Morning. A rental firm that hires out robots to survey crews and university labs wants a four-wheel skid-steer base that its customers can bolt their own gear onto. Their units come back muddy, scraped and driven into kerbs, then get rinsed with a hose and go out again. The depot has hand tools only and wants to swap a drive wheel within an hour. We'd build about 100 a year. It's a premium product: lasting comes before price, but price still counts.

It carries 90 kg on top, fixed with M5 screws, at up to 3.6 m/s. Fully loaded it should climb a 10 degree ramp, turn on the spot in a 1.2 m aisle, and stand on that ramp with the power off. Reckon on 2,100 N upward under one wheel when it meets a kerb. It goes through a 750 mm door, stays under 400 mm high without gear, has at least 110 mm under the belly and weighs under 60 kg, so two people can load it into a van. They stock 13 x 5.00-6 tyres, so use those. Their other machines have 48 V packs and about 2 kW of drive; keep to that. I want two hours at walking pace on grass with a full load. Customers need 12 V and 5 V at 2 A each, and a USB link for their computer. It needs an emergency stop, room in the circuit for a radio stop, and must halt from top speed within 2 m. The lid should lock, because people will tug at it.

We have our own small workshop and assembly floor, and the usual outside firms for machining, plastics, sheet metal, castings, forgings, rubber, gears, heat treatment, coatings and circuit boards.

The designer's answer:

## What turning on the spot costs

I allow 54 kg for the base. With 90 kg on top that makes 144 kg, or 353 N on each wheel. A spin drags every tyre sideways, and this sets the torque. With axles 450 mm apart and a track of 506 mm, each wheel needs 353 × 225/253 × 0.165 = 52 N m times the friction: 31 to 47 N m at 0.6 to 0.9. The ramp needs less, but for minutes: 1,413 × (0.174 + 0.05) × 0.165 / 4 = 13.1 N m, with 5% rolling resistance. At 3.6 m/s the 330 mm tyre turns at about 210 rpm.

A wheelbase of 686 mm would still spin inside 1.2 m, but would need half as much torque again. At 450 mm there are 120 mm between the tyres, and the body stays short.

## Motors in the wheels

Two motors in the body, with a chain along each side, would save two motors and two controllers. They would also need four driven shafts through the body's walls, two tensioners and chains that live near mud, and one broken chain stops a whole side. With a motor in each hub, the depot changes one complete unit.

The motor is a 500 W outer-rotor type with a stator 104 mm across and 26 mm long. At 1,050 rpm it gives 4.5 N m continuously, and about 19 N m for short bursts. Without gears, the ramp's 13.1 N m would need a core of 26 × 13.1/4.5 = 76 mm. With end turns that is 88 mm, and there are only 84 mm between the wheel bearings. So I use one planetary stage of 5 to 1, which gives 21 N m rated and 90 N m peak at the wheel. A spin exceeds the rating, so a thermistor sits against each winding and the controller eases off from 85 °C.

## Gears, bearings and axle

The sun has 18 teeth, the three planets 36 and the ring 90, at module 1.25. The carrier stands still and the ring drives the rim. Each tooth contact carries 19,000 / 3 / 11.25 = 563 N at peak. Sun and planets are hobbed and case-hardened 16MnCr5; the ring is broached 42CrMo4.

The wheel runs on a 6204 outboard and a 6005 inboard, 97 mm between centres. A kerb puts about 1.2 kN on the first and 0.9 kN on the second, well inside their static ratings. The axle is turned 42CrMo4, 20 mm at the clamp, with a 10 mm bore for the leads. The kerb acts 93 mm outside the clamp's edge: 2,100 × 93 / 609 mm³ = 320 MPa at the flat, about half the yield of quenched and tempered bar. The carrier's hexagon takes 90 + 19 = 109 N m. Reckoned as a 13 mm round, that is 250 MPa in shear, the highest torsional stress in the wheel.

Rim, inner bead flange and motor cover are sand-cast A356. At 400 of each a year a pattern pays and a die does not. Casting asks for draft on the cover's lobes and for machined seats. The rim also holds the air of a tubeless tyre, so it is impregnated and leak-tested.

## Two bars carry four wheels

Each pair of axles lies in half-round seats of one 6061 bar, both milled in one set-up so that they line up. A 12 mm steel plate with four M8 screws presses on each axle's flat. At 12 N m the screws give about 30 kN. On a flat 6.6 mm to either side of centre that resists 198 N m, twice the peak torque before friction. Against the kerb's 2,100 × 109 = 229 N m of tilt, the plate holds 30 kN × 16 mm = 480 N m. The bar's cable troughs leave 1,630 mm³ in bending, so it sees about 120 MPa.

There is no suspension. Only the tyres even out the ground, and a wheel can lift.

## A folded tub with shaped ends

The body's middle is one 4 mm sheet of 5052 with two bends, powder-coated. The ends need sloping noses, wheel scoops and seats for access panels. In sheet that means many small bends and welds, and 100 a year will not pay for a mould. So they are printed in PETG, screwed into inserts and bedded in sealant where the floor laps 17 mm under them. The tyres stand 78 mm ahead of the nose, so they meet a flat wall first.

Two people need something to lift by, and the printed ends would not bear it. So a grip folded from the tub's 4 mm sheet lies under each end, with three M6 screws through the floor into the cross member. It has a slot for two hands and a front edge bent upward. Half of 60 kg puts 294 × 52 / 240 mm³ = 64 MPa on it, under half the sheet's yield. Seen from the side it lies within the tyres' outline, so a kerb meets them first.

The frame round the lid is milled from an ABS slab and held by eight M4 screws in steel nuts.

## The lid is the payload plate

A rack above an opening lid would need the lid's half-metre swing beneath it, far beyond 400 mm. So the gear bolts straight to the lid: 5 mm 6061 with 34 M5 threads in two rows 164 mm apart. It rests on a hard ledge all round. Spread along both rows, 90 kg gives 441 × 60 / (330 × 5²/6) = 19 MPa. The price is that the payload must come off before the lid opens.

Two friction hinges give 8 N m against the lid's 6 N m. A lockable quarter-turn latch draws the lid onto its gasket with less than 1 N m.

## Power, stopping and leads

A bought 48 V, 20 Ah pack stands low between the axles, touching only foam. Four bought controllers sit on a 6 mm aluminium plate that passes their heat to the floor. The power board carries the motors' branch fuses, the 12 V and 5 V converters, the bus and an accelerometer; a USB adapter serves the customer's computer.

The stop button makes the controllers brake, then a contactor cuts the motors' power. At a grip of 0.5 the robot stops in 3.6² / (2 × 4.9) = 1.3 m. If the pack is full, a 1.1 ohm resistor takes the energy. It bears only 150 W for long, so on a full pack the controllers hold a descent of the ramp to 150 / (1,413 × 0.174) = 0.6 m/s.

Three phase leads and a sensor cable leave each motor through the axle's bore and cross the bar to the controller. None shows outside.

## Building it and changing a wheel

Wheel units are built on the bench from the stator outward. The tub gets its bars, heat plate, ends and grips, then wheels, electrics and battery, and last the frame with its lid.

The clamp screws lie under the frame's edge. To change a wheel, the depot removes the payload, eight frame screws and four clamp screws, unplugs the leads and draws the unit out. If the motor cover also held the tyre's bead, whoever unscrewed it without letting the air out would risk a burst. So the inner bead flange is a ring of its own, which goes on after the tyre, with six M4 screws into the rim under the cover. At 2 bar the bead pushes on it with 0.2 × π × (118² − 76²) = 5.1 kN, or 0.9 kN a screw. But it pushes about 81 mm from the centre, outside the screws at 70 mm, and can lever the ring about its inner edge at 64.6 mm: 0.85 × 16.4 / 5.4 = 2.6 kN a screw. A countersunk stainless M4 of class 70 bears about 3.2 kN, so by this sum the motor can be opened with the tyre full. As that is close, and 2.5 bar would use it up, the ring is first to be tested with the cover off and water in the tyre instead of air; until it has held, the air is let out before the cover comes off. Whoever unscrews the ring itself with air in the tyre still risks a burst, so a warning is printed beside its screws.

## Against the brief

- **Payload, 90 kg:** met at the lid by calculation, at rest and spread along both rows. Tall gear pulls on latch and hinges when the robot brakes; that and a loaded spin are to be tested. At a grip of 0.5 the robot itself tips once its loaded centre of gravity is above 225 / 0.5 = 450 mm, and sooner on better grip. So the controllers hold the net force of driving, braking and cornering to half the weight, by the accelerometer, as the load varies, and in an emergency stop too. Lettering on the lid keeps the gear's own centre of gravity within 150 mm above it. With the base's at about 180 mm, the whole then lies at (54 × 180 + 90 × 473) / 144 = 363 mm and tips only at 225 / 363 = 0.62 of its weight. Gear 70 mm fore or aft of the middle leaves just (225 − 70 × 90 / 144) / 363 = 0.5, so the lettering must limit that too. All these limits are to be tested.
- **Speed, 3.6 m/s:** met at 210 rpm, the motor's rated speed at 48 V, with little in hand. Missed on a nearly empty pack: 13 cells at 3 V give 39 V, and 3.6 × 39 / 48 = 2.9 m/s. The motor needs a faster winding, with its torque reckoned again; top speed on a nearly empty pack is then to be tested.
- **Ramp:** met, 13.1 of 21 N m.
- **Parked without power:** missed. Relays short the motors, and the loaded robot still creeps at an estimated 0.1 m/s, so it needs a chock. The cover has a boss for a brake disc, but only 4 mm to the tub. Each wheel needs a spring-applied brake of at least 1,413 × 0.174 × 0.165 / 2 = 20 N m, since two wheels carry everything when one lifts; the wider track this takes bends the axle more.
- **Aisle:** met, 1,008 mm. A full-load spin is short-time duty.
- **Kerb:** met by calculation in axle, clamp and bar at the present track, to be reckoned again for the brakes' wider one; the rim, the tub's floor and its screws are to be tested.
- **Door, height, belly:** met at 639, 345 and 127 mm; the brakes must add less than 110 mm to the width.
- **Mass:** about 54 kg, an estimate to be weighed, with a grip at each end. Brakes must stay within the 6 kg left.
- **Tyres, 48 V, 2 kW, M5:** met, with 13 x 5.00-6 tyres, a 48 V pack, 4 × 500 W and 34 threads.
- **USB:** the adapter is in place, but its bus crosses the power board, so it is to be tested with that.
- **12 V, 5 V:** to be tested; the power board's circuit is still to be drawn.
- **Two hours:** 960 / (141 × 1.4 / 0.7 + 50) = 2.9 h at 10% rolling resistance, with 50 W for the customer's supplies and the relays; to be tested. The brakes' coils, which draw current on the move, may add at most 960 / 2 − 332 = 148 W.
- **Stop within 2 m:** 1.3 m on the level by calculation, to be tested. Below a grip of 3.6² / (4 × 9.81) = 0.33, as on wet grass or mud, it is missed, so a lower top speed for such ground must be worked out. Down the ramp gravity takes 1.7 of the 4.8 m/s², and from full speed the robot would need 3.6² / (2 × 3.1) = 2.1 m. So the controllers hold descents to 3 m/s, by the accelerometer: 3² / (2 × 3.1) = 1.5 m. The tightest case, a stop just over the crest before the robot has slowed, is to be tested. A radio stop plugs into the loop. The button is only 263 mm above the ground, so each robot comes with a second one on a cable, which the customer fixes to the gear at hand height. Its socket, beside the radio's, has no link, so the robot doesn't start without it.
- **Hose, mud, wheel swap in an hour, tugging at the locked lid:** to be tested. Grit can pack in the narrow gap behind each wheel. The joint between frame and tub has no seal yet and needs one before the hose test.
- **Lasting:** not shown; the axles' fatigue under repeated kerbs and the wear of gears and seals must be worked out.
- **Price:** not costed.

## Still open

The model that follows lacks the brakes, the faster winding, the frame's seal, the second stop button with its cable, and the lettering on lid and bead flange.

- **Holding up its release:** brakes, the faster winding, the frame's seal, the lower top speed for slippery ground, and the power board's circuit, on which the emergency stop and the force and descent limits rest.

design.py (build123d, millimetres) builds the pieces and their assembly, and ends with product, the parts list, where each made piece names the folder of its shop programs. Its other words: bodies: what moves as one, the first standing still; joins: how the copies of a body hold; joints: a tree, each at 0 in the pose drawn; after: joints that move first; holds_by: the pair that keeps a setting, or hand, or load; couples: gears, screws, belts and cables; rolls: how it runs on the floor; cables: drawn only; order: each copy with the way it comes from, and how far; show: about six seconds of the product at work; along: threaded on before the wire is fixed; carries: the load of its use; yearly: how many are made in a year; spec: the ratings, loads, sizes and flows of such a product; drives: what moves each axis; tools: tool points with their payload; tolerances: datums, sizes and fits that matter, by piece. Part 1 of 3:

FILE: design.py
"""Four-wheel skid-steer robot base with geared hub motors. The front (latch end) lies at -x."""
import math

from build123d import *


# ---- Running gear
TYRE_R, WHEELBASE, TRACK = 165, 450, 506
AXLE_X, WHEEL_Y = WHEELBASE / 2, TRACK / 2
WHEELS = {"front left": (-1, -1), "front right": (-1, 1), "rear right": (1, 1), "rear left": (1, -1)}
VALVE_ANGLES = (72, 20, 132, 188)  # whole pitches of the ring gear
TREAD_ANGLES = (83, 76, 97, 103)

# ---- Body: heights above the floor, half lengths and half widths
BELLY, SEAM, DECK = 134, 286, 323
NOSE_X, SIDE_Y = 312, 174
DECK_X, DECK_Y = 276, 168
CORNER_X, CORNER_Y = 35, 16  # the cut corners
CHIN_Z, CHEEK_Y, CORNER_FLARE = 169, 164, 5
SCOOP_R = 112  # room for the wheel in the fascia's side
RECESS_X = 269
RECESS_MOUTH, RECESS_BACK = (115, 240, 9), (104, 228, 7)  # half width at the top, top, corner radius
RECESS_SPLAY = 4.5
PANEL_Z, PANEL_H, PANEL_HALF, PANEL_R, PANEL_SCREW_Y, PANEL_GAP = 184, 67, 82, 10, 41, 0.5
PLATE_T = 5  # lid and panels
TUB_X, TUB_T, TUB_BEND = 250, 4, 4  # folded middle with printed ends
FLOOR, WALL_Y = BELLY + TUB_T, SIDE_Y - TUB_T
SLIP = 0.2  # play of the tongues in the tub
TONGUE_L, TONGUE_T, TONGUE_Z = 20, 9, 195
TONGUE_SCREWS = [(TUB_X - TONGUE_L / 2, z) for z in (207, 267)]
LAP_L, LAP_Y = 17, 150  # the floor laps under each fascia, bedded in sealant
LAP_SCREWS = [(TUB_X + 9, y) for y in (-135, -45, 45, 135)]
BROW_ROOM, CHEEK_ROOM = (296, 150, 246), (305, 128, 157, 175)  # hollows of the fascia
MULLION_W, WINDOW_LAND = 14, 9
GROMMET_HOLE = 25

# ---- Screws of the upper shell, and their nuts in slots under the seam
SCREW_INSET, POCKET_D, POCKET_FLOOR = 7, 8.5, 3  # M4 at 0.4 N m, which the plastic bears for good
NOTCH_W, NOTCH_LAND = 6, 0.6  # the pockets' feather edges are trimmed
CORNER_SCREW_RUN = 26  # along the cut corner, from the nose
SLOT_W, SLOT_H, SLOT_DROP = 12, 4.5, 4.8  # whole layers of the printed fascia
NUT_W, NUT_L, NUT_T = 11.5, 13, 4
PIN_HOLE_D, PIN_HOLE_L = 2.5, 8
PIN_HOLES = [(286, 0), (273, -157), (273, 157)]  # one above each end screw, square to its facet
LIP_X, LIP_W, LIP_PLAY = 225, 12, 0.5  # play to the coated walls and nut blocks
NUT_BLOCK, NUT_POCKET_L, BLOCK_LEAD = (40, 12, 14), 14.5, 1  # behind each side slot

# ---- Lid
LID_X, LID_Y, LID_R, LID_GAP = 250.5, 144, 45, 1
LID_Z = DECK - PLATE_T
SEAT_W, LEDGE_W, WINDOW_CHAMFER = 5, 12, 2  # the hard seat, and seat with gasket step
FOAM_T, FOAM_ROOM, GASKET_W = 3, 2, 5  # foam, squeezed by a third, keeps dust and spray out
SOFT_T, SOFT_ROOM, LID_GASKET_W = 4, 3, 3  # extra-soft foam, 14 kPa when squeezed by a quarter: 60 N on the lid, 20 N on the cam
PAYLOAD_X, PAYLOAD_Y, PAYLOAD_PITCH, PAYLOAD_COUNT, PAYLOAD_M = -185.5, 82, 25.7, 17, 5
STRIP_W = 14
TUBE_X, TUBE_D, TUBE_BORE, TUBE_H, TUBE_FLANGE, TUBE_FLANGE_T = 121, 28, 24, 22, 64, 1.5
LATCH_X, LATCH_FLANGE, LATCH_BODY, LATCH_HANDLE = -186, 64, 50, 46
CAM_REACH, CAM_W, CAM_T, CAM_SQUARE = 63, 26, 5, 8
RAMP_ANGLE, RAMP_RISE, RAMP_L = 10, 2, 22  # the cam's leading edge draws the lid down
CAM_Z = SEAM - SLIP - CAM_T
HINGE_X, HINGE_Y, HINGE_W, HINGE_MIDDLE, HINGE_LEAF, HINGE_T, KNUCKLE_R = 251, 61, 40, 29, 21, 3, 6
HINGE_HOLE_X, HINGE_HOLE_Y = 15, 11
HINGE_PLATE, HINGE_POCKET_H, HINGE_PLATE_PLAY = (12, 34, 3), 10, 0.3  # width, length, corner radius: the hinges are bolted through the shell
LID_OPENS = 115

# ---- Cross members and axle clamps
BEAM_W, BEAM_Y, BEAM_H, BLOCK_Y, BLOCK_H, SEAT_END = 50, WALL_Y - TUB_BEND, 20, 127, 32, 122
TROUGH_W, TROUGH_FROM, TROUGH_TO, TROUGH_DEPTH, TROUGH_R = 30, 14, 104, 12, 9
GRIP_SCREWS = [(0, y) for y in (-116, 0, 116)]
FLOOR_SCREWS = [(x, y) for y in (-160, 160) for x in (-19, 0, 19)]  # the body hangs on these
BEAM_SCREWS = GRIP_SCREWS + FLOOR_SCREWS
GRIP_X, GRIP_Y, GRIP_H, GRIP_FOOT, GRIP_SLOT_X, GRIP_SLOT = 113, 140, 12, 12, 68, (40, 190)  # lengths from the axles' line; the slot takes two hands
CLAMP_Y, CLAMP_L, CLAMP_T = 144, 32, 12
CLAMP_HOLES = [(x, y) for x in (-17, 17) for y in (-7, 7)]  # M8 at 12 N m: the flat holds three times the peak torque

# ---- Battery and electrics
BATTERY, BATTERY_R = (130, 260, 78), 5
BATTERY_Z = FLOOR + FOAM_ROOM
BATTERY_SOCKET_X, BATTERY_SOCKET_Y = 30, 118
PAD, SIDE_PAD, SIDE_PAD_Z = (110, 180), (90, 36), 174
BRACKET_X, BRACKET_FOOT, BRACKET_H, BRACKET_HOLES = 50, 24, 52, [(-35, 16), (35, 16)]
HEAT_X, HEAT_Y, HEAT_T = 195, 165, 6
HEAT_NOTCH = (46, 20, 4)  # passes the nut blocks
WINDOW_X, WINDOW_Y = (size / 2 + SOFT_ROOM for size in BATTERY[:2])  # the pack touches only foam
HEAT_TOP = FLOOR + HEAT_T
HEAT_SCREWS = [(x, y) for x in (-182, -70, 70, 182) for y in (-148, 148)]
BRIDGE_T, BRIDGE_BEND, BRIDGE_X, BRIDGE_FOOT_X, BRIDGE_Y = 2, 2, WINDOW_X + 2, 96, 100
BRIDGE_H = BATTERY_Z + BATTERY[2] + FOAM_ROOM + BRIDGE_T - HEAT_TOP
BRIDGE_SCREWS = [(x, y) for x in (-85, 85) for y in (-45, 45)]
STANDOFF_D, STANDOFF_L = 4.2, 10
BOARD_T, BOARD_X, BOARD_Y = 1.6, 64, 97
BOARD_Z = HEAT_TOP + BRIDGE_H - BRIDGE_T + STANDOFF_L
BOARD_HOLES = [(x, y) for x in (-56, 56) for y in (-90, -28, 28, 90)]
BRANCH_PLUG, SIGNAL_PLUG, RELAY_PLUG, POLE_PITCH = (50, 72), (28, 88), (42, 88), 7.2  # one of each toward every wheel
BOARD_PLUGS = {"plus": (52, -12), "minus": (52, 12), "dump": (-52, 12), "chop": (-52, -12), "logic": (29, 68), "remote": (29, 52), "start": (29, 38),
               "stop": (28, -50), "coil": (29, -68), "host": (0, 88), "gear": (12, 52)}  # "gear" is left free for the second stop button
LINK_PITCH, LINK_PLUG, LINK_R = 3.81, (8, 20), 6  # the wire link, and the heights of the remote stop's socket and plug
CONTROLLER_X, CONTROLLER_Y, CONTROLLER = 140, 95, (70, 56, 28)
CONTROLLER_HOLES = [(x, y) for x in (-28, 28) for y in (-33, 33)]
MOTOR_PORTS, PORT_Z, PORT_L = (-18, -6, 6, 18), 20, 6
FOOT_T = 3  # mounting flanges of the bought units
CONTACTOR_AT, CONTACTOR_D, CONTACTOR_H = (145, -24), 44, 50
FUSE_AT, FUSE = (145, 28), (56, 24, 24)
LOGIC_FUSE_AT, LOGIC_FUSE = (145, 48), (44, 12, 20)
ADAPTER_AT, ADAPTER = (-145, 34), (56, 30, 16)
RESISTOR_AT, RESISTOR = (-145, -20), (56, 60, 24)
RELAY_AT, RELAY, RELAY_TABS, RELAY_COIL_X = (130, 150), (52, 30, 32), (-6, 6, 18), -18  # one beside every controller
UNIT_HOLES = [(-34, 0), (34, 0)]
STUD_X, COIL_PORT_Y, ADAPTER_PORT_X = 12, -16, 18
STOP_D, STOP_Y, STOP_Z, STOP_WALL, STOP_ROOM_W = 22, -100, 263, 6, 42  # the stop button stands proud of the tail
SOCKET_D, SOCKET_Y = 16, 62

# ---- Wheel: z runs outward from the middle of the tyre
BEAD_R, BEAD_Z, BEAD_W = 75.8, 45, 10  # ETRTO / TRA drop-centre rim 6 x 3.50: the seat's cone is 151.6 across at the flange
SEAT_TAPER, HEEL_Z, TOE_Z = 5, 41, 34.5
FLANGE_R, RIM_Z, DOME_R, DOME_Z = 86, 56, 28.5, 57
PLATEAU_R, PLATEAU_Z, DISH_Z = 55, 41, 34
VALVE_R, VALVE_Z, VALVE_TILT, VALVE_M, VALVE_HOLE_L = 68.5, 37, 35, 6, 9
WELL_R, WELL_FROM, WELL_SLOPES = 69, -27, (30, 45)  # the valve opens into the well's outer flank
BORE_R, GEAR_FLOOR, CARRIER_ROOM_R = 64, 28, 48
COVER_Z, COVER_SCREW_R, COVER_SCREWS, COVER_R = -55, 70, 6, 76
INNER_FLANGE_Z = -50  # the inner bead flange has screws of its own, so that the motor opens with air in the tyre
COLLAR_R, COLLAR_Z, STEP_R, STEP_Z = 37, -58, 29, -63
BOSS_R, BOSS_Z, LOBE_R, LOBES, DRAFT = 26, -75, 7, 6, 2
SPIGOT_R, SPIGOT_Z, O_RING_D, O_RING_CORD, O_RING_Z, GROOVE_W, GROOVE_R = 59, -37, 124, 2, -41, 3, 62.4
TREAD_PITCHES = 13
MOULD_SEAM_R, MOULD_SEAM_W, SPEW_D, SPEW_L, CAP_RIBS = 158, 1.2, 1, 6, 10
LEAD = 0.5  # lead-in chamfer of seats and shafts

# ---- Hub motor
WHEEL_BEARING, COVER_BEARING = (20, 47, 14, 28.6), (25, 47, 12, 32)  # bore, outside, width, inner ring
ROTOR_BEARING, PLANET_BEARING = (17, 30, 7, 21.2), (8, 22, 7, 12.5)
INNER_BEARING_Z, OUTER_BEARING_Z, ROTOR_BEARING_Z, PLANET_BEARING_Z = -61, 35, -9.5, 17.5
SEAL = (22, 35, 7)
SUPPORT_RING = (17, 24, 1.5)  # DIN 988, between stator hub and rotor bearings
SHIM = (25, 35, 0.5)  # DIN 988, under the cover's bearing; picked from 0.1 to 1 thick to leave the wheel 0.1 of end play
AXLE_WASHER = (5.5, 18, 2)  # ISO 7094
AXLE_D, AXLE_FROM, AXLE_TO, AXLE_BORE, AXLE_BORE_TO, AXLE_FLAT = 20, -128, 47.5, 10, -33, 7.5
SHOULDER_D, NECK_D, HEX_AF = 30, 15, 13
HEX_PLACE = 0.01  # plus or minus, on each flat of the hexagon in axle and carrier
TRACK_FROM, TRACK_TO = -74, -64  # the seal's track: seal and bearing each pass over thinner steps to their places
LEAD_SLOT_W, LEAD_SLOT_L, LEAD_SLOT_Z, LINER_T = 8, 16, -37, 0.8
KEY_W, KEY_L, KEY_Z, KEY_SEAT, KEYWAY_TOP = 6, 14, -19, 6.5, 12.8  # DIN 6885
STATOR_KEY_W, STATOR_KEY_L, STATOR_KEY_SEAT, STATOR_KEYWAY_TOP = 4, 22, 25.5, 29.8  # DIN 6885: it times the stator to the Hall board
CLIP_Z, CLIP_T, CLIP_GROOVE_D, CLIP_GROOVE_W = ROTOR_BEARING_Z + 2 * ROTOR_BEARING[2], 1, 16.2, 1.1  # DIN 471
STATOR_D, STATOR_BORE, STATOR_Z, STATOR_L, SLOTS, TOOTH_W, YOKE_R, SHOE_R, END_TURN = 104, 56, -27, 26, 18, 7, 33, 49.5, 6
HUB_Z, HUB_FLANGE_R, HUB_CUP_R, HUB_WEB = -34, 31, 22, (-27, ROTOR_BEARING_Z - SUPPORT_RING[2])
MAGNETS, MAGNET_T, AIR_GAP, ROTOR_D, ROTOR_SEAT_D, ROTOR_SCREWS = 20, 3, 0.5, 119, 112, 3
ROTOR_Z, MAGNET_L = -31, 35  # the magnets overhang further outboard, so their pull keeps the rotor on its shoulder
BELL_HUB_R, BELL_PAD_R, BELL_WEB, BELL_HOLE_D, BELL_HOLE_R, BELL_HOLES = 19, 30, (7, 13), 16, 42, 6
SUN_FLANGE_D, SUN_PILOT_D, SUN_SCREW_R, SUN_SCREWS = 52, 24.6, 21.5, 6
HALL_R, HALL_PITCH, HALL_RADII, HALL_SPAN, HALL_ANGLE, HALL_PLUG_R = 54, 12, (22, 57.5), 70, 20, 42
HALL_HOLE_R, HALL_HOLE_ANGLES, THERMISTOR_AT = 26.5, (-22, 22), (41, 10)  # the thermistor lies under a coil's end turns
MODULE, PRESSURE_ANGLE, BACKLASH = 1.25, 20, 0.06
SHIFT, RING_ADDENDUM = 0.4, 0.8  # the sun is shifted outward to clear the axle; the ring's tips stay off the planets' root fillets
SUN_TEETH, PLANET_TEETH, RING_TEETH, PLANETS = 18, 36, 90, 3
PLANET_R = MODULE * (SUN_TEETH + PLANET_TEETH) / 2
GEAR_Z, GEAR_W, SUN_BORE, RING_D = 15, 12, 15.5, 126
SUN_FROM, SUN_TO, TOOTH_LEAD = BELL_WEB[0], GEAR_FLOOR - 0.5, 1.2  # the teeth are chamfered where they slide into mesh
CARRIER_R, CARRIER_T, CARRIER_END, CARRIER_HOLE_D, CARRIER_HOLE_R = 42, 6, AXLE_TO + 0.5, 18, 28
PIN_COLLAR_D, PIN_CLIP_T, PIN_GROOVE_D, PIN_GROOVE_W = 11, 0.8, 7.6, 0.9  # DIN 471: it goes on along the pin, into the planet's bore
CLIP_LUGS, PIN_CLIP_LUGS = (2, 18, 1.7), (1.6, 26, 1.2)  # radius, angle from the gap, hole for the pliers
PRESS_PLANET, PRESS_BEARING, PRESS_PIN, PRESS_HUB, PRESS_RING = 0.01, 0.02, 0.03, 0.08, 0.09  # on the diameter
PUSH_FIT, SLIDE_FIT, SPIGOT_FIT, SPLINE_FIT = 0.01, 0.04, 0.08, 0.12  # push fit: g6 under inner rings, which stand still

# ---- Fasteners: all screws in wheels, clamps and floor are set with threadlocker
CLEAR = {3: 3.4, 4: 4.5, 5: 5.5, 6: 6.6, 8: 9}
PITCH = {3: 0.5, 4: 0.7, 5: 0.8, 6: 1, 8: 1.25}
TAP_DRILL = {3: 2.5, 4: 3.3, 5: 4.2, 6: 5, 8: 6.8}
CAP_HEAD, BUTTON_HEAD, SINK_D = {3: 5.5, 5: 8.5, 8: 13}, {3: 5.7, 4: 7.6, 5: 9.5, 6: 10.5}, {3: 6.7, 4: 9, 5: 11.2}
CAP_KEY, SMALL_KEY = {3: 2.5, 5: 4, 8: 6}, {3: 2, 4: 2.5, 5: 3, 6: 4}
INSERT_L = 8
TAPPED = {3: 5.5, 4: 12, 5: 13, 6: 10, 8: 20}  # depth of blind threads
RUN_OUT = 3  # the drill goes so many pitches deeper

ON_BASE = (Align.CENTER, Align.CENTER, Align.MIN)
HANGING = (Align.CENTER, Align.CENTER, Align.MAX)
SIDES = (-1, 1)


# ======================================================================== sketches


def polar(r, degrees):
    return r * math.cos(math.radians(degrees)), r * math.sin(math.radians(degrees))


def tan(degrees):
    return math.tan(math.radians(degrees))


def outline(corners, plane=Plane.XY):
    """A face through corners (u, v), or (u, v, radius) where they are rounded."""
    with BuildSketch(plane) as face:
        Polygon(*[c[:2] for c in corners], align=None)
        for corner in corners:
            if len(corner) > 2:
                fillet(face.vertices().sort_by_distance(corner[:2])[0], corner[2])
    return face.sketch


def half_section(corners):
    """The half section (r, z) of a round piece."""
    return outline(corners, Plane.XZ)


def mirrored(corners):
    """Corners on one side of u = 0, followed by their mirror images."""
    return [*corners, *[(-c[0], *c[1:]) for c in reversed(corners) if c[0]]]


def both_walls(corners):
    """Corners (r, z) of one side of the tyre, followed by those of the other."""
    return [*corners, *[(c[0], -c[1], *c[2:]) for c in reversed(corners) if c[1]]]


def octagon(x, y):
    """The plan of the body at a level where it reaches x and y."""
    return mirrored([(x - CORNER_X, -y), (x, CORNER_Y - y), (x, y - CORNER_Y), (x - CORNER_X, y)])


def lid_shape(inset):
    """Length, width and corner radius of the lid's outline, drawn in by inset."""
    return 2 * (LID_X - inset), 2 * (LID_Y - inset), LID_R - inset


def panel_corners(inset):
    """The outline of an access panel, drawn in by inset."""
    h, r = PANEL_H / 2 - inset, max(PANEL_R - inset, 2)
    half = PANEL_HALF + PANEL_H / 2 * tan(RECESS_SPLAY) - inset
    return mirrored([(half + h * tan(RECESS_SPLAY), -h, r), (half - h * tan(RECESS_SPLAY), h, r)])


def tooth_flank(teeth, root, tip, thicker, steps=2):
    """Points (radius, half angle) up the involute flank of a tooth."""
    pitch = MODULE * teeth / 2
    base = pitch * math.cos(math.radians(PRESSURE_ANGLE))
    involute = lambda r: math.degrees(math.tan(math.acos(base / r)) - math.acos(base / r))
    half = math.degrees((math.pi * MODULE / 2 + thicker) / (2 * pitch)) + involute(pitch)
    start = max(root, base)
    return [(r, half - involute(r)) for r in (start + (tip - start) * k / steps for k in range(steps + 1))]


def gear(teeth, root, tip, thicker, first=0):
    """An involute wheel, with a tooth at the angle first."""
    flank, step = tooth_flank(teeth, root, tip, thicker), 360 / teeth
    foot = flank[0][1]
    with BuildSketch() as wheel:
        with BuildLine():
            for at in (first + k * step for k in range(teeth)):
                for side in SIDES:
                    ThreePointArc(*[polar(r, at + side * a) for r, a in flank])
                    if root < flank[0][0]:
                        Line(polar(root, at + side * foot), polar(flank[0][0], at + side * foot))
                ThreePointArc(*[polar(tip, at + k * flank[-1][1]) for k in (-1, 0, 1)])
                ThreePointArc(*[polar(root, at + a) for a in (foot, step / 2, step - foot)])
        make_face()
    return wheel.sketch


def spur(teeth, shift, below=1.25, above=1, more=-BACKLASH):
    """Teeth, root, tip and thickness allowance of a wheel with a profile shift."""
    return teeth, MODULE * (teeth / 2 + shift - below), MODULE * (teeth / 2 + shift + above), 2 * shift * MODULE * tan(PRESSURE_ANGLE) + more


SUN, PLANET = spur(SUN_TEETH, SHIFT), spur(PLANET_TEETH, -SHIFT)
RING_GAPS = (*spur(RING_TEETH, -SHIFT, RING_ADDENDUM, 1.25, BACKLASH), 180 / RING_TEETH)
SUN_SPLINE = (SUN_TEETH, spur(SUN_TEETH, SHIFT, 0.5)[1], (SUN_PILOT_D + SLIDE_FIT) / 2, SUN[3] + SPLINE_FIT, 0)


def blind_hole(d, depth, core=None):
    """A drilled hole that runs down from z = 0 and ends in the drill's point; core: the tap drill."""
    r = (core or d) / 2
    bottom = depth + (RUN_OUT * PITCH[d] if core else 0)
    thread = [(d / 2, -depth), (r, -depth)] if core else []
    with BuildPart() as hole:
        revolve(half_section([(0, 0), (d / 2, 0), *thread, (r, -bottom), (0, -bottom - r / tan(59))]), Axis.Z)
    return hole.part


def tapped_hole(m):
    return blind_hole(m, TAPPED[m], TAP_DRILL[m])


# ======================================================================== body

CORNER_ANGLE = math.degrees(math.atan2(CORNER_Y, CORNER_X))
CORNER_SCREW = Vector(NOSE_X, SIDE_Y - CORNER_Y) + Vector(-CORNER_SCREW_RUN, -SCREW_INSET).rotate(Axis.Z, -CORNER_ANGLE)
# Each screw with the angle at which its slot opens
END_SCREWS = [(NOSE_X - SCREW_INSET, 0, 0), *[(CORNER_SCREW.X, s * CORNER_SCREW.Y, s * (90 - CORNER_ANGLE)) for s in SIDES]]
SHELL_SCREWS = [*END_SCREWS, *[(-x, -y, a + 180) for x, y, a in END_SCREWS], *[(0, s * (SIDE_Y - SCREW_INSET), s * 90) for s in SIDES]]
FACET_RUN = {a: (NOSE_X - DECK_X) * abs(polar(1, a)[0]) + (SIDE_Y - DECK_Y) * abs(polar(1, a)[1]) for _, _, a in SHELL_SCREWS}
NOTCHES = [(x, y, (SCREW_INSET - POCKET_D / 2 - NOTCH_LAND) * (DECK - SEAM) / FACET_RUN[a], a) for x, y, a in SHELL_SCREWS if y]
SLOT_Z = SEAM - SLOT_DROP - SLOT_H / 2
FLOOR_HOLES = [*[(s * AXLE_X + x, y, CLEAR[6]) for s in SIDES for x, y in BEAM_SCREWS], *[(x, y, CLEAR[5]) for x, y in HEAT_SCREWS]]
AXLE_HOLES = [(s * AXLE_X, TYRE_R - BELLY) for s in SIDES]
WALL_SINKS = [Plane((sx * x, sy * SIDE_Y, z - BELLY), z_dir=(0, sy, 0)) for sx in SIDES for sy in SIDES for x, z in TONGUE_SCREWS]
LAP_SINKS = [Plane((s * x, y, 0), z_dir=(0, 0, -1)) for s in SIDES for x, y in LAP_SCREWS]
LIPS = [(sx * (LIP_X + NUT_BLOCK[0] / 2 + LIP_PLAY) / 2, sy * (WALL_Y - LIP_PLAY - LIP_W / 2)) for sx in SIDES for sy in SIDES]
LIP_L = LIP_X - NUT_BLOCK[0] / 2 - LIP_PLAY
HINGE_PLATES = [(HINGE_X + HINGE_HOLE_X, s * HINGE_Y) for s in SIDES]
HINGE_POCKET = (HINGE_PLATE[0] + 2 * HINGE_PLATE_PLAY, HINGE_PLATE[1] + 2 * HINGE_PLATE_PLAY, HINGE_PLATE[2] + HINGE_PLATE_PLAY)
HINGE_SCREWS = {leaf: [(HINGE_X + way * HINGE_HOLE_X, s * HINGE_Y + t * HINGE_HOLE_Y) for s in SIDES for t in SIDES]
                for leaf, way in (("lid", -1), ("shell", 1))}
PAYLOAD_L = (PAYLOAD_COUNT - 1) * PAYLOAD_PITCH
PAYLOAD_HOLES = [(PAYLOAD_X + k * PAYLOAD_PITCH, s * PAYLOAD_Y) for s in SIDES for k in range(PAYLOAD_COUNT)]
LID_HOLES = [(LATCH_X, 0, LATCH_BODY + 0.5), (TUBE_X, 0, TUBE_D + 0.4)]
REAR_PANEL_HOLES = [(k * SOCKET_Y, 0, SOCKET_D + 0.3) for k in (-1, 0, 1)]


def on_facet(x, y, angle):
    """The place over x, y on the facet of the upper shell's tail that faces the angle."""
    inset = Vector(NOSE_X - x, SIDE_Y - CORNER_Y - abs(y)).dot(Vector(polar(1, abs(angle))))
    return Plane((x, y, inset * (DECK - SEAM) / FACET_RUN[angle]), z_dir=(*polar(DECK - SEAM, angle), FACET_RUN[angle])).location


PIN_PLACES = [Rot(0, 0, end) * on_facet(x, y, a) for end in (0, 180) for (x, y), (_, _, a) in zip(PIN_HOLES, END_SCREWS)]


def make_tub():
    """Floor and side walls, folded from one sheet. The origin is the middle of the underside."""
    h = SEAM - BELLY
    with BuildPart() as tub:
        outside, inside = mirrored([(SIDE_Y, h), (SIDE_Y, 0, TUB_BEND + TUB_T)]), mirrored([(WALL_Y, h), (WALL_Y, TUB_T, TUB_BEND)])
        extrude(outline(outside + inside[::-1], Plane.YZ), TUB_X, both=True)
        Box(2 * (TUB_X + LAP_L), 2 * LAP_Y, TUB_T, align=ON_BASE)
        with BuildSketch():
            for x, y, d in FLOOR_HOLES:
                with Locations((x, y)):
                    Circle(d / 2)
        extrude(amount=TUB_T, mode=Mode.SUBTRACT)
        with BuildSketch(Plane.XZ):
            with Locations(*AXLE_HOLES):
                Circle(GROMMET_HOLE / 2)
            with Locations((0, SLOT_Z - BELLY)):
                Rectangle(SLOT_W, SLOT_H)
        extrude(amount=SIDE_Y, both=True, mode=Mode.SUBTRACT)
        with Locations(*WALL_SINKS, *LAP_SINKS):
            CounterSinkHole(CLEAR[4] / 2, SINK_D[4] / 2, TUB_T + 1, 90)
    return tub.part


def make_fascia():
    """The nose of the tub. The origin is the middle of the tub's end, at its underside."""
    h, nose, back, axle = SEAM - BELLY, NOSE_X - TUB_X, RECESS_X - TUB_X, (AXLE_X - TUB_X, TYRE_R - BELLY)
    seat = Plane.YZ.offset(back - PLATE_T).shift_origin((back - PLATE_T, 0, PANEL_Z - BELLY))

    def recess(x, half, top, r):
        return outline(mirrored([(half + (top - BELLY + 1) * tan(RECESS_SPLAY), -1), (half, top - BELLY, r)]), Plane.YZ.offset(x))

    with BuildPart() as fascia:
        extrude(outline([(0, 0), (back, 0), (nose, CHIN_Z - BELLY), (nose, h), (0, h)], Plane.XZ), SIDE_Y, both=True)
        extrude(outline(mirrored([(SIDE_Y, 0, TUB_BEND + TUB_T), (SIDE_Y, h)]), Plane.YZ), nose, mode=Mode.INTERSECT)
        for s in SIDES:
            # Cut corner, which flares downward
            along, down = Vector(-CORNER_X, s * CORNER_Y, 0), Vector(0, s * tan(CORNER_FLARE), -1)
            split(bisect_by=Plane((nose, s * (SIDE_Y - CORNER_Y), h), z_dir=along.cross(down) * s), keep=Keep.TOP)
            # Scoop for the wheel
            with BuildPart(mode=Mode.SUBTRACT):
                extrude(outline([(0, s * SIDE_Y), (nose, s * CHEEK_Y), (nose, s * SIDE_Y)]), h)
                with Locations((axle[0], 0, axle[1])):
                    Cylinder(SCOOP_R, 2 * SIDE_Y, rotation=(90, 0, 0), mode=Mode.INTERSECT)
        loft([recess(back, *RECESS_BACK), recess(nose, *RECESS_MOUTH)], ruled=True, mode=Mode.SUBTRACT)
        # Hollows behind the brow and in the cheeks
        with Locations((0, 0, BROW_ROOM[2] - BELLY)):
            Box(2 * (BROW_ROOM[0] - TUB_X), 2 * BROW_ROOM[1], h, align=ON_BASE, mode=Mode.SUBTRACT)
        with Locations(*[(0, s * (CHEEK_ROOM[1] + CHEEK_ROOM[2]) / 2, CHEEK_ROOM[3] - BELLY) for s in SIDES]):
            Box(2 * (CHEEK_ROOM[0] - TUB_X), CHEEK_ROOM[2] - CHEEK_ROOM[1], BROW_ROOM[2] - CHEEK_ROOM[3], align=ON_BASE, mode=Mode.SUBTRACT)
        # Seat of the panel, gasket groove, and three windows between two mullions
        extrude(outline(panel_corners(-PANEL_GAP), seat), PLATE_T, mode=Mode.SUBTRACT)
        with BuildSketch(seat):
            add(outline(panel_corners(1)))
            add(outline(panel_corners(2 + GASKET_W)), mode=Mode.SUBTRACT)
        extrude(amount=-FOAM_ROOM, mode=Mode.SUBTRACT)
        with BuildSketch(seat):
            add(outline(panel_corners(WINDOW_LAND)))
            with GridLocations(2 * PANEL_SCREW_Y, 0, 2, 1):
                Rectangle(MULLION_W, PANEL_H, mode=Mode.SUBTRACT)
        extrude(amount=-back, mode=Mode.SUBTRACT)
        with Locations(seat), GridLocations(2 * PANEL_SCREW_Y, 0, 2, 1):
            Cylinder(3, back, align=HANGING, mode=Mode.SUBTRACT)
        # Tongues that reach into the tub, with holes for M4 inserts
        with Locations(*[(-TONGUE_L / 2, s * (WALL_Y - SLIP - TONGUE_T / 2), h) for s in SIDES]):
            Box(TONGUE_L, TONGUE_T, SEAM - TONGUE_Z, align=HANGING)
        with Locations(*[(x - TUB_X, 0, z - BELLY) for x, z in TONGUE_SCREWS]):
            Cylinder(2.5, 2 * WALL_Y, rotation=(90, 0, 0), mode=Mode.SUBTRACT)
        # Rebate for the floor's lap, with holes for M4 inserts
        Box(2 * (LAP_L + 2 * SLIP), 2 * (LAP_Y + 2 * SLIP), TUB_T, align=ON_BASE, mode=Mode.SUBTRACT)
        with Locations(*[(x - TUB_X, y, TUB_T) for x, y in LAP_SCREWS]):
            Cylinder(2.5, INSERT_L + 1, align=ON_BASE, mode=Mode.SUBTRACT)
        # Screws of the upper shell and the slots for their nuts
        for x, y, angle in END_SCREWS:
            with Locations(Location((x - TUB_X, y, SLOT_Z - BELLY), angle)):
                with Locations((SCREW_INSET / 2, 0)):
                    Box(NUT_L + SCREW_INSET, SLOT_W, SLOT_H, mode=Mode.SUBTRACT)
                Cylinder(CLEAR[4] / 2, 2 * (SEAM - SLOT_Z), mode=Mode.SUBTRACT)
    return fascia.part


def make_tail_fascia():  # the same, with the seat of the stop button in its brow
    with BuildPart() as tail:
        add(make_fascia())
        with Locations((0, STOP_Y, BROW_ROOM[2] - BELLY)):
            Box(2 * (NOSE_X - STOP_WALL - TUB_X), STOP_ROOM_W, SEAM - BROW_ROOM[2], align=ON_BASE, mode=Mode.SUBTRACT)
        with Locations((NOSE_X - TUB_X, STOP_Y, STOP_Z - BELLY)):
            Cylinder((STOP_D + 0.5) / 2, 2 * STOP_WALL, rotation=(0, 90, 0), mode=Mode.SUBTRACT)
    return tail.part


def make_upper_shell():
    """The faceted frame round the lid. The origin is the middle of the seam."""
    h = DECK - SEAM
    with BuildPart() as shell:
        loft([outline(octagon(NOSE_X, SIDE_Y)), outline(octagon(DECK_X, DECK_Y), Plane.XY.offset(h))], ruled=True)
        # Seat of the lid, step for its gasket, and the window
        for inset, depth in ((0, PLATE_T), (SEAT_W, PLATE_T + SOFT_ROOM), (LEDGE_W, h)):
            with BuildSketch(Plane.XY.offset(h)):
                RectangleRounded(*lid_shape(inset - LID_GAP))
            extrude(amount=-depth, mode=Mode.SUBTRACT)
        chamfer(shell.faces().sort_by(Axis.Z)[0].inner_wires()[0].edges(), WINDOW_CHAMFER)  # lead-in for the latch cam
        # Lips that hold the tub's walls apart and pass the payload's thrust to the nut blocks
        with Locations(*LIPS):
            Box(LIP_L, LIP_W, SLOT_DROP, align=HANGING)
        with Locations(*[(x, y, h) for x, y, _ in SHELL_SCREWS]):
            CounterBoreHole(CLEAR[4] / 2, POCKET_D / 2, h - POCKET_FLOOR)
        for x, y, z, angle in NOTCHES:
            with BuildSketch(Plane((x, y, z), x_dir=polar(1, angle + 90), z_dir=polar(1, angle))):
                with Locations((0, h / 2)):
                    SlotOverall(h, NOTCH_W, rotation=90)
            extrude(amount=SCREW_INSET, mode=Mode.SUBTRACT)
        with Locations(*PIN_PLACES):
            add(blind_hole(PIN_HOLE_D, PIN_HOLE_L), mode=Mode.SUBTRACT)
        with Locations(*[(x, y, h) for x, y in HINGE_SCREWS["shell"]]):
            Hole(CLEAR[4] / 2)
        with BuildSketch():  # pockets of the hinge plates
            with Locations(*HINGE_PLATES):
                RectangleRounded(*HINGE_POCKET)
        extrude(amount=HINGE_POCKET_H, mode=Mode.SUBTRACT)
    return shell.part


NUT_BLOCK_FACE = mirrored([(NUT_BLOCK[0] / 2, -NUT_BLOCK[2]), (NUT_BLOCK[0] / 2, -BLOCK_LEAD), (NUT_BLOCK[0] / 2 - BLOCK_LEAD, 0)])
NUT_SCREW_Z = TUB_T - SCREW_INSET
NUT_POCKET_DEPTH = NUT_L / 2 + SLIP - NUT_SCREW_Z


def make_nut_block():
    """Holds a side nut square under its screw, and keys the upper shell fore and aft. The origin lies on the wall, at the seam; z points at the wall."""
    with BuildPart() as block:
        extrude(outline(NUT_BLOCK_FACE), NUT_BLOCK[1], dir=(0, 0, -1))
        with BuildSketch():
            with Locations((0, SLOT_Z - SEAM)):
                SlotOverall(NUT_POCKET_L, SLOT_H)
        extrude(amount=-NUT_POCKET_DEPTH, mode=Mode.SUBTRACT)
        with Locations(Plane((0, 0, NUT_SCREW_Z), z_dir=(0, 1, 0))):
            Hole(CLEAR[4] / 2)
    return block.part


def make_hinge_plate():
    with BuildPart() as plate:
        with BuildSketch():
            RectangleRounded(*HINGE_PLATE)
        extrude(amount=NUT_T)
        with GridLocations(0, 2 * HINGE_HOLE_Y, 1, 2):
            Hole(4 / 2)
    return plate.part


def make_slot_nut():
    with BuildPart() as nut:
        with BuildSketch():
            RectangleRounded(NUT_L, NUT_W, 1)
        extrude(amount=NUT_T)
        Hole(4 / 2)
    return nut.part


def make_lid():
    with BuildPart() as lid:
        with BuildSketch():
            RectangleRounded(*lid_shape(0))
        extrude(amount=PLATE_T)
        for x, y, d in LID_HOLES:
            with Locations((x, y)):
                Hole(d / 2)
        with Locations(*PAYLOAD_HOLES):
            Hole(PAYLOAD_M / 2)
        with Locations(*HINGE_SCREWS["lid"]):
            Hole(4 / 2)
    return lid.part


def make_hole_strip():  # closes a row of payload holes from below
    with BuildPart() as strip:
        with BuildSketch():
            SlotCenterToCenter(PAYLOAD_L, STRIP_W)
        extrude(amount=FOAM_T)
    return strip.part


def make_lid_gasket():
    with BuildPart() as gasket:
        with BuildSketch():
            RectangleRounded(*lid_shape(SEAT_W))
            RectangleRounded(*lid_shape(SEAT_W + LID_GASKET_W), mode=Mode.SUBTRACT)
        extrude(amount=SOFT_T)
    return gasket.part


def make_front_panel():
    with BuildPart() as panel:
        extrude(outline(panel_corners(0)), PLATE_T)
        with Locations((0, 0, PLATE_T)), GridLocations(2 * PANEL_SCREW_Y, 0, 2, 1):
            CounterSinkHole(CLEAR[5] / 2, SINK_D[5] / 2, counter_sink_angle=90)
    return panel.part


def make_rear_panel():  # carries charging socket, start button and main switch
    with BuildPart() as panel:
        add(make_front_panel())
        for x, y, d in REAR_PANEL_HOLES:
            with Locations((x, y)):
                Hole(d / 2)
    return panel.part


def make_panel_gasket():
    with BuildPart() as gasket:
        with BuildSketch():
            add(outline(panel_corners(1.5)))
            add(outline(panel_corners(1.5 + GASKET_W)), mode=Mode.SUBTRACT)
        extrude(amount=FOAM_T)
    return gasket.part


def make_cable_tube():
    r, bore, flange = TUBE_D / 2, TUBE_BORE / 2, TUBE_FLANGE / 2
    with BuildPart() as tube:
        revolve(half_section([(bore, -PLATE_T), (r - LEAD, -PLATE_T), (r, LEAD - PLATE_T), (r, 0), (flange, 0), (flange, TUBE_FLANGE_T),
                              (r, TUBE_FLANGE_T), (r, TUBE_H), (bore, TUBE_H)]), Axis.Z)
    return tube.part


def make_latch_cam():
    with BuildPart() as cam:
        with BuildSketch():
            with Locations(((CAM_W / 2 - CAM_REACH) / 2, 0)):
                RectangleRounded(CAM_REACH + CAM_W / 2, CAM_W, 6)
            Rectangle(CAM_SQUARE + SLIP, CAM_SQUARE + SLIP, mode=Mode.SUBTRACT)
        extrude(amount=CAM_T)
        ramp = [(CAM_W / 2 - RAMP_RISE / tan(RAMP_ANGLE), CAM_T), (CAM_W / 2, CAM_T - RAMP_RISE), (CAM_W / 2, CAM_T)]
        extrude(outline(ramp, Plane.YZ.offset(-CAM_REACH)), RAMP_L, dir=(1, 0, 0), mode=Mode.SUBTRACT)
    return cam.part


# ======================================================================== chassis

CLAMP_SCREWS = [(x, s * CLAMP_Y + y) for s in SIDES for x, y in CLAMP_HOLES]
CONTROLLER_SCREWS = [(sx * CONTROLLER_X + x, sy * CONTROLLER_Y + y) for sx, sy in WHEELS.values() for x, y in CONTROLLER_HOLES]
RELAYS_AT = [(sx * RELAY_AT[0], sy * RELAY_AT[1]) for sx, sy in WHEELS.values()]
UNIT_SCREWS = [(u + x, v + y) for u, v in (CONTACTOR_AT, FUSE_AT, LOGIC_FUSE_AT, ADAPTER_AT, RESISTOR_AT, *RELAYS_AT) for x, y in UNIT_HOLES]
BRACKET_SCREWS = [(x, s * (WINDOW_Y + y)) for s in SIDES for x, y in BRACKET_HOLES]
HEAT_THREADS = {4: CONTROLLER_SCREWS + UNIT_SCREWS + BRIDGE_SCREWS + BRACKET_SCREWS, 5: HEAT_SCREWS}


def make_cross_member():
    """Carries two axles in line, in half-round seats."""
    with BuildPart() as beam:
        Box(BEAM_W, 2 * BEAM_Y, BEAM_H, align=ON_BASE)
        with GridLocations(0, BEAM_Y + BLOCK_Y, 1, 2):
            Box(BEAM_W, BEAM_Y - BLOCK_Y, BLOCK_H, align=ON_BASE)
        for s in SIDES:
            with BuildSketch(Plane.XZ.offset(s * SEAT_END)):
                with Locations((0, TYRE_R - FLOOR + AXLE_D / 2)):
                    SlotCenterToCenter(AXLE_D, AXLE_D, rotation=90)
            extrude(amount=s * (BEAM_Y - SEAT_END), mode=Mode.SUBTRACT)
            with Locations((0, s * SEAT_END, TYRE_R - FLOOR)):  # run-out of the cutter
                Sphere(AXLE_D / 2, rotation=(90, 0, 0), mode=Mode.SUBTRACT)
        with BuildSketch(Plane.XY.offset(BEAM_H)):
            with GridLocations(0, TROUGH_FROM + TROUGH_TO, 1, 2):
                RectangleRounded(TROUGH_W, TROUGH_TO - TROUGH_FROM, TROUGH_R)
        extrude(amount=-TROUGH_DEPTH, mode=Mode.SUBTRACT)
        with Locations(*[(x, y, BLOCK_H) for x, y in CLAMP_SCREWS]):
            add(tapped_hole(8), mode=Mode.SUBTRACT)
        with Locations(*[Location((x, y, 0), (180, 0, 0)) for x, y in BEAM_SCREWS]):
            add(tapped_hole(6), mode=Mode.SUBTRACT)
    return beam.part


def make_axle_clamp():
    with BuildPart() as clamp:
        with BuildSketch():
            RectangleRounded(BEAM_W - 2 * SLIP, CLAMP_L, 3)
        extrude(amount=CLAMP_T)
        with Locations(*CLAMP_HOLES):
            Hole(CLEAR[8] / 2)
    return clamp.part


def make_grip():
    """A handhold for lifting, folded from the tub's sheet. The origin lies in the floor's underside, on the axles' line."""
    t, r = TUB_T, TUB_BEND
    with BuildPart() as grip:
        extrude(outline([(-GRIP_FOOT, 0), (-GRIP_FOOT, -t), (GRIP_X, -t, r + t), (GRIP_X, GRIP_H), (GRIP_X - t, GRIP_H), (GRIP_X - t, 0, r)], Plane.XZ),
                GRIP_Y, both=True)
        fillet(grip.edges().filter_by(Axis.X).group_by(Axis.Z)[-1], 6)
        with BuildSketch(Plane.XY.offset(-t)):
            with Locations((GRIP_SLOT_X, 0)):
                RectangleRounded(*GRIP_SLOT, 10)
        extrude(amount=t, mode=Mode.SUBTRACT)
        with Locations(*GRIP_SCREWS):
            Hole(CLEAR[6] / 2)
    return grip.part


def make_heat_plate():
    """Carries the electrics and spreads the heat of controllers and brake resistor; the battery stands in its window."""
    with BuildPart() as plate:
        with BuildSketch():
            RectangleRounded(2 * HEAT_X, 2 * HEAT_Y, 10)
            RectangleRounded(2 * WINDOW_X, 2 * WINDOW_Y, BATTERY_R, mode=Mode.SUBTRACT)
            with GridLocations(0, 2 * HEAT_Y, 1, 2):
                RectangleRounded(*HEAT_NOTCH, mode=Mode.SUBTRACT)
        extrude(amount=HEAT_T)
        for m, places in HEAT_THREADS.items():
            with Locations(*places):
                Hole(m / 2)
    return plate.part


def make_battery_bridge():
    """Holds the battery down and carries the power board."""
    t, r = BRIDGE_T, BRIDGE_BEND
    over = mirrored([(BRIDGE_FOOT_X, t), (BRIDGE_X, t, r), (BRIDGE_X, BRIDGE_H, r + t)])
    under = mirrored([(BRIDGE_FOOT_X, 0), (BRIDGE_X - t, 0, r + t), (BRIDGE_X - t, BRIDGE_H - t, r)])
    with BuildPart() as bridge:
        extrude(outline(over + under[::-1], Plane.XZ), BRIDGE_Y, both=True)
        with Locations(*BRIDGE_SCREWS):
            Hole(CLEAR[4] / 2)
        with Locations(*BOARD_HOLES):
            Hole(STANDOFF_D / 2)
    return bridge.part


def make_battery_pad():
    with BuildPart() as pad:
        with BuildSketch():
            RectangleRounded(*PAD, 10)
        extrude(amount=FOAM_T)
    return pad.part


def make_battery_bracket():
    """Holds an end of the battery. The origin lies under the face that carries the pad."""
    t, r = BRIDGE_T, BRIDGE_BEND
    with BuildPart() as bracket:
        extrude(outline([(0, BRACKET_H), (0, 0, r + t), (BRACKET_FOOT, 0), (BRACKET_FOOT, t), (t, t, r), (t, BRACKET_H)], Plane.YZ), BRACKET_X, both=True)
        with Locations(*BRACKET_HOLES):
            Hole(CLEAR[4] / 2)
    return bracket.part


def make_side_pad():
    with BuildPart() as pad:
        with BuildSketch():
            RectangleRounded(*SIDE_PAD, 5)
        extrude(amount=SOFT_T)
    return pad.part


def make_power_board():
    with BuildPart() as board:
        with BuildSketch():
            RectangleRounded(2 * BOARD_X, 2 * BOARD_Y, 4)
        extrude(amount=BOARD_T)
        with Locations(*BOARD_HOLES):
            Hole(3.2 / 2)
    return board.part


# ======================================================================== wheel

RING_SEAT_R = RING_D / 2
BEARING_R, ROTOR_SEAT_R = ((b[1] - PRESS_BEARING) / 2 for b in (WHEEL_BEARING, ROTOR_BEARING))
BEARING_END = OUTER_BEARING_Z + WHEEL_BEARING[2]
VALVE_SEAT = [(VALVE_R + u, VALVE_Z + v, 3) for u, v in (polar(4.5, VALVE_TILT), polar(-5.2, VALVE_TILT))]
RIM_LIP = [(FLANGE_R, BEAD_Z, 4), (FLANGE_R, RIM_Z, 1.5), (FLANGE_R - 3.5, RIM_Z)]
HEEL_SEAT_R, TOE_SEAT_R = (BEAD_R - (BEAD_Z - z) * tan(SEAT_TAPER) for z in (HEEL_Z, TOE_Z))
WELL_RUNS = [(TOE_SEAT_R - WELL_R) / tan(slope) for slope in WELL_SLOPES]
RIM_WELL = [(HEEL_SEAT_R, -HEEL_Z), (TOE_SEAT_R, -TOE_Z), (TOE_SEAT_R, WELL_FROM, 4), (WELL_R, WELL_FROM + WELL_RUNS[0], 4), (WELL_R, TOE_Z - WELL_RUNS[1], 3),
            (TOE_SEAT_R, TOE_Z, 1.5), (HEEL_SEAT_R, HEEL_Z)]  # the tyre is levered off over the outer flange, with the motor shut
RIM_BARREL = [(HEEL_SEAT_R - 1, -BEAD_Z), (HEEL_SEAT_R, 2 - BEAD_Z), *RIM_WELL, (HEEL_SEAT_R, BEAD_Z, 1.5)]
RIM_DISH = [(79.5, 52.5, 3), (78.5, 50, 3), (73.2, 49.5, 2), VALVE_SEAT[0], VALVE_SEAT[1], (PLATEAU_R + 5, DISH_Z, 3), (PLATEAU_R, PLATEAU_Z, 2),
            (DOME_R + 2.5, PLATEAU_Z, 6), (DOME_R, DOME_Z)]
RIM_INSIDE = [(19, DOME_Z - 3.5), (19, BEARING_END), (BEARING_R, BEARING_END), (BEARING_R, OUTER_BEARING_Z + LEAD), (BEARING_R + LEAD, OUTER_BEARING_Z),
              (CARRIER_ROOM_R, OUTER_BEARING_Z), (CARRIER_ROOM_R, GEAR_FLOOR), (RING_SEAT_R, GEAR_FLOOR), (RING_SEAT_R, GEAR_Z + 1), (BORE_R, GEAR_Z - 1),
              (BORE_R, 1.5 - BEAD_Z), (BORE_R + 0.6, -BEAD_Z)]
VALVE_PLACE = Location((VALVE_R, 0, VALVE_Z), (0, -VALVE_TILT, 0))
COVER_HOLES = [polar(COVER_SCREW_R, (k + 0.5) * 360 / COVER_SCREWS) for k in range(COVER_SCREWS)]
FLANGE_HOLES = [polar(COVER_SCREW_R, k * 360 / COVER_SCREWS) for k in range(COVER_SCREWS)]
LOBE_HOLES = [polar(BOSS_R, k * 360 / LOBES) for k in range(LOBES)]
SPIGOT_OUT = BORE_R - SPIGOT_FIT / 2
COVER_SPIGOT = [(SPIGOT_OUT - LEAD, SPIGOT_Z), (SPIGOT_OUT, SPIGOT_Z - LEAD), (SPIGOT_OUT, INNER_FLANGE_Z)]
INNER_LIP = [(c[0], -c[1], *c[2:]) for c in RIM_LIP]
COVER_FACE = [(COVER_R, INNER_FLANGE_Z), (COVER_R, COVER_Z, 1), (62, COVER_Z), (60, INNER_FLANGE_Z, 3), (COLLAR_R + 0.5, INNER_FLANGE_Z, 3),
              (COLLAR_R, COLLAR_Z, 1.5), (STEP_R + 0.5, COLLAR_Z, 2), (STEP_R, STEP_Z, 1), (BOSS_R + 0.5, STEP_Z, 1), (BOSS_R, BOSS_Z)]

COVER_SEAL_SEAT = [(SEAL[1] / 2 + LEAD, BOSS_Z), (SEAL[1] / 2, BOSS_Z + 1), (SEAL[1] / 2, BOSS_Z + SEAL[2]), (15.5, BOSS_Z + SEAL[2])]
COVER_INSIDE = [(15.5, INNER_BEARING_Z - 1.5), (20, INNER_BEARING_Z - 1.5), (20, INNER_BEARING_Z), (BEARING_R, INNER_BEARING_Z), (BEARING_R, -BEAD_Z - LEAD),
                (BEARING_R + LEAD, -BEAD_Z), (SPIGOT_R, -BEAD_Z), (SPIGOT_R, SPIGOT_Z)]


def make_rim_shell():
    """Rim, outer face and motor case in one."""
    with BuildPart() as shell:
        revolve(half_section([*RIM_BARREL, *RIM_LIP, *RIM_DISH, (0, DOME_Z), (0, RIM_INSIDE[0][1]), *RIM_INSIDE]), Axis.Z)
        with Locations(*[Location((x, y, -BEAD_Z), (180, 0, 0)) for x, y in FLANGE_HOLES]):
            add(tapped_hole(4), mode=Mode.SUBTRACT)
        with Locations(*[Location((x, y, -BEAD_Z), (180, 0, 0)) for x, y in COVER_HOLES]):
            add(tapped_hole(5), mode=Mode.SUBTRACT)
        with Locations(VALVE_PLACE * Pos(0, 0, 1)):
            Cylinder(VALVE_M / 2, VALVE_HOLE_L + 1, align=HANGING, mode=Mode.SUBTRACT)
    return shell.part


def make_inner_flange():
    """Holds the tyre's inner bead, whether the motor is open or shut: let the air out before it is unscrewed."""
    bore = BORE_R + 0.6
    with BuildPart() as flange:
        revolve(half_section([(bore, -BEAD_Z), *INNER_LIP, (COVER_R + 2, INNER_FLANGE_Z), (bore, INNER_FLANGE_Z)]), Axis.Z)
        with Locations(*COVER_HOLES):
            Hole(CLEAR[5] / 2)
        with Locations(*[Location((x, y, INNER_FLANGE_Z), (180, 0, 0)) for x, y in FLANGE_HOLES]):
            CounterSinkHole(CLEAR[4] / 2, SINK_D[4] / 2, counter_sink_angle=90)
    return flange.part


def make_motor_cover():
    """Inner face of the wheel, with a six-lobed boss for a brake disc. It can be unscrewed with air in the tyre."""
    high = COLLAR_Z - BOSS_Z
    with BuildPart() as cover:
        revolve(half_section([*COVER_SPIGOT, *COVER_FACE, (0, BOSS_Z), (0, SPIGOT_Z)]), Axis.Z)
        with Locations(*[(x, y, BOSS_Z) for x, y in LOBE_HOLES]):
            Cone(LOBE_R - high * tan(DRAFT) / 2, LOBE_R + high * tan(DRAFT) / 2, high, align=ON_BASE)
        revolve(half_section([(0, BOSS_Z), *COVER_SEAL_SEAT, *COVER_INSIDE, (0, SPIGOT_Z)]), Axis.Z, mode=Mode.SUBTRACT)
        with BuildSketch(Plane.XZ):  # O-ring groove
            with Locations((GROOVE_R, O_RING_Z)):
                Rectangle(O_RING_CORD, GROOVE_W, align=(Align.MIN, Align.CENTER))
        revolve(axis=Axis.Z, mode=Mode.SUBTRACT)
        with Locations(*COVER_HOLES):
            Hole(CLEAR[5] / 2)
        with Locations(*[Location((x, y, BOSS_Z), (180, 0, 0)) for x, y in LOBE_HOLES]):
            add(blind_hole(5, SEAL[2], TAP_DRILL[5]), mode=Mode.SUBTRACT)
    return cover.part


# ======================================================================== hub motor

SHOULDER_Z = INNER_BEARING_Z + COVER_BEARING[2] + SHIM[2]
CLIP_SEAT_R, COVER_SEAT_R, CARRIER_SEAT_R = ((b[0] - PUSH_FIT) / 2 for b in (ROTOR_BEARING, COVER_BEARING, WHEEL_BEARING))
FLAT_Z, FLAT_L = CLAMP_Y - WHEEL_Y, CLAMP_L + 2 * SLIP
AXLE_INBOARD = [(AXLE_D / 2 - 1, AXLE_FROM), (AXLE_D / 2, AXLE_FROM + 2), (AXLE_D / 2, TRACK_FROM - 3), (SEAL[0] / 2, TRACK_FROM), (SEAL[0] / 2, TRACK_TO),
                (COVER_SEAT_R, INNER_BEARING_Z - LEAD), (COVER_SEAT_R, SHOULDER_Z), (SHOULDER_D / 2, SHOULDER_Z)]
AXLE_OUTBOARD = [(SHOULDER_D / 2, HUB_WEB[0]), (AXLE_D / 2, HUB_WEB[0]), (AXLE_D / 2, HUB_WEB[1] - 0.3), (AXLE_D / 2 - 0.3, HUB_WEB[1]),
                 (CLIP_SEAT_R, HUB_WEB[1]), (CLIP_SEAT_R, SUN_FROM - 0.8), (CLIP_SEAT_R - 0.3, SUN_FROM - 0.5), (NECK_D / 2, SUN_FROM - 0.5, 0.4),
                 (NECK_D / 2, AXLE_TO - 1.5), (NECK_D / 2 - 1.5, AXLE_TO)]
HUB_R, HUB_BORE_R, HUB_END = (STATOR_BORE + PRESS_HUB) / 2, (AXLE_D + SLIDE_FIT) / 2, STATOR_Z + STATOR_L
HUB_OUTSIDE = [(HUB_FLANGE_R, HUB_Z), (HUB_FLANGE_R, STATOR_Z), (HUB_R, STATOR_Z), (HUB_R, HUB_END - 1), (HUB_R - LEAD, HUB_END)]
STATOR_MIDDLE = STATOR_Z + STATOR_L / 2
HUB_CUP = [(HUB_CUP_R, HUB_END), (HUB_CUP_R, HUB_WEB[1]), (HUB_BORE_R, HUB_WEB[1])]
HUB_BACK = [(HUB_BORE_R, HUB_WEB[0] + LEAD), (HUB_BORE_R + LEAD, HUB_WEB[0]), (HUB_CUP_R, HUB_WEB[0]), (HUB_CUP_R, HUB_Z)]
HALL_HOLES = [polar(HALL_HOLE_R, a) for a in HALL_HOLE_ANGLES]
HUB_HOLES = [polar(HALL_HOLE_R, HALL_ANGLE + a) for a in HALL_HOLE_ANGLES]
BELL_R = (ROTOR_SEAT_D - SPIGOT_FIT) / 2
BELL_PAD_Z = HUB_END + 1
BELL_OUTSIDE = [(BELL_HUB_R, ROTOR_BEARING_Z), (BELL_HUB_R, BELL_PAD_Z, 0.5), (BELL_PAD_R, BELL_PAD_Z), (BELL_PAD_R, BELL_WEB[0], 2),
                (BELL_R - 0.2, BELL_WEB[0]), (BELL_R, BELL_WEB[0] + 0.2), (BELL_R, BELL_WEB[1])]
BELL_SCREWS = [Rot(0, 0, 180 / BELL_HOLES + k * 360 / ROTOR_SCREWS) * Location((BELL_R, 0, sum(BELL_WEB) / 2), (0, 90, 0)) for k in range(ROTOR_SCREWS)]
RING_SCREWS = [place * Pos(0, 0, ROTOR_D / 2 - BELL_R) for place in BELL_SCREWS]
BELL_RECESS = [(SUN_FLANGE_D / 2 + LEAD, BELL_WEB[1]), (SUN_FLANGE_D / 2, BELL_WEB[1] - LEAD), (SUN_FLANGE_D / 2, BELL_WEB[0]), (13.5, BELL_WEB[0])]
BELL_INSIDE = [(13.5, CLIP_Z), (ROTOR_SEAT_R, CLIP_Z), (ROTOR_SEAT_R, ROTOR_BEARING_Z + LEAD), (ROTOR_SEAT_R + LEAD, ROTOR_BEARING_Z)]
SUN_FLANGE_R = (SUN_FLANGE_D - SLIDE_FIT) / 2
SUN_FLANGE_OUTSIDE = [(SUN_FLANGE_R - LEAD, BELL_WEB[0]), (SUN_FLANGE_R, BELL_WEB[0] + LEAD), (SUN_FLANGE_R, BELL_WEB[1])]
SUN_HOLES = [polar(SUN_SCREW_R, k * 360 / SUN_SCREWS) for k in range(SUN_SCREWS)]
SUN_BLANK = [(SUN_PILOT_D / 2 - LEAD, SUN_FROM), (SUN_PILOT_D / 2, SUN_FROM + LEAD), (SUN_PILOT_D / 2, BELL_WEB[1]), (SUN[2], BELL_WEB[1]),
             (SUN[2], SUN_TO - TOOTH_LEAD), (SUN[2] - TOOTH_LEAD, SUN_TO)]
PLANET_CHAMFER = [(PLANET[2] - TOOTH_LEAD, GEAR_Z + GEAR_W), (PLANET[2], GEAR_Z + GEAR_W - TOOTH_LEAD)]
RING_CHAMFER = [(RING_GAPS[1] + TOOTH_LEAD, GEAR_Z), (RING_GAPS[1], GEAR_Z + TOOTH_LEAD)]
BELL_VENTS = [polar(BELL_HOLE_R, k * 360 / BELL_HOLES) for k in range(BELL_HOLES)]
PLANET_SEAT_R, PLANET_LIP_Z = (PLANET_BEARING[1] - PRESS_PLANET) / 2, PLANET_BEARING_Z + PLANET_BEARING[2]
PLANET_INSIDE = [(PLANET_SEAT_R - 2, GEAR_Z + GEAR_W), (PLANET_SEAT_R - 2, PLANET_LIP_Z), (PLANET_SEAT_R, PLANET_LIP_Z),
                 (PLANET_SEAT_R, GEAR_Z + LEAD), (PLANET_SEAT_R + LEAD, GEAR_Z)]
PIN_R, PIN_PRESS_R, CARRIER_TOP = PLANET_BEARING[0] / 2, (PLANET_BEARING[0] + PRESS_PIN) / 2, GEAR_FLOOR + CARRIER_T
PIN_JOURNAL = [(PIN_R - 0.3, GEAR_Z), (PIN_R, GEAR_Z + 0.3), (PIN_R, PLANET_LIP_Z), (PIN_COLLAR_D / 2, PLANET_LIP_Z)]
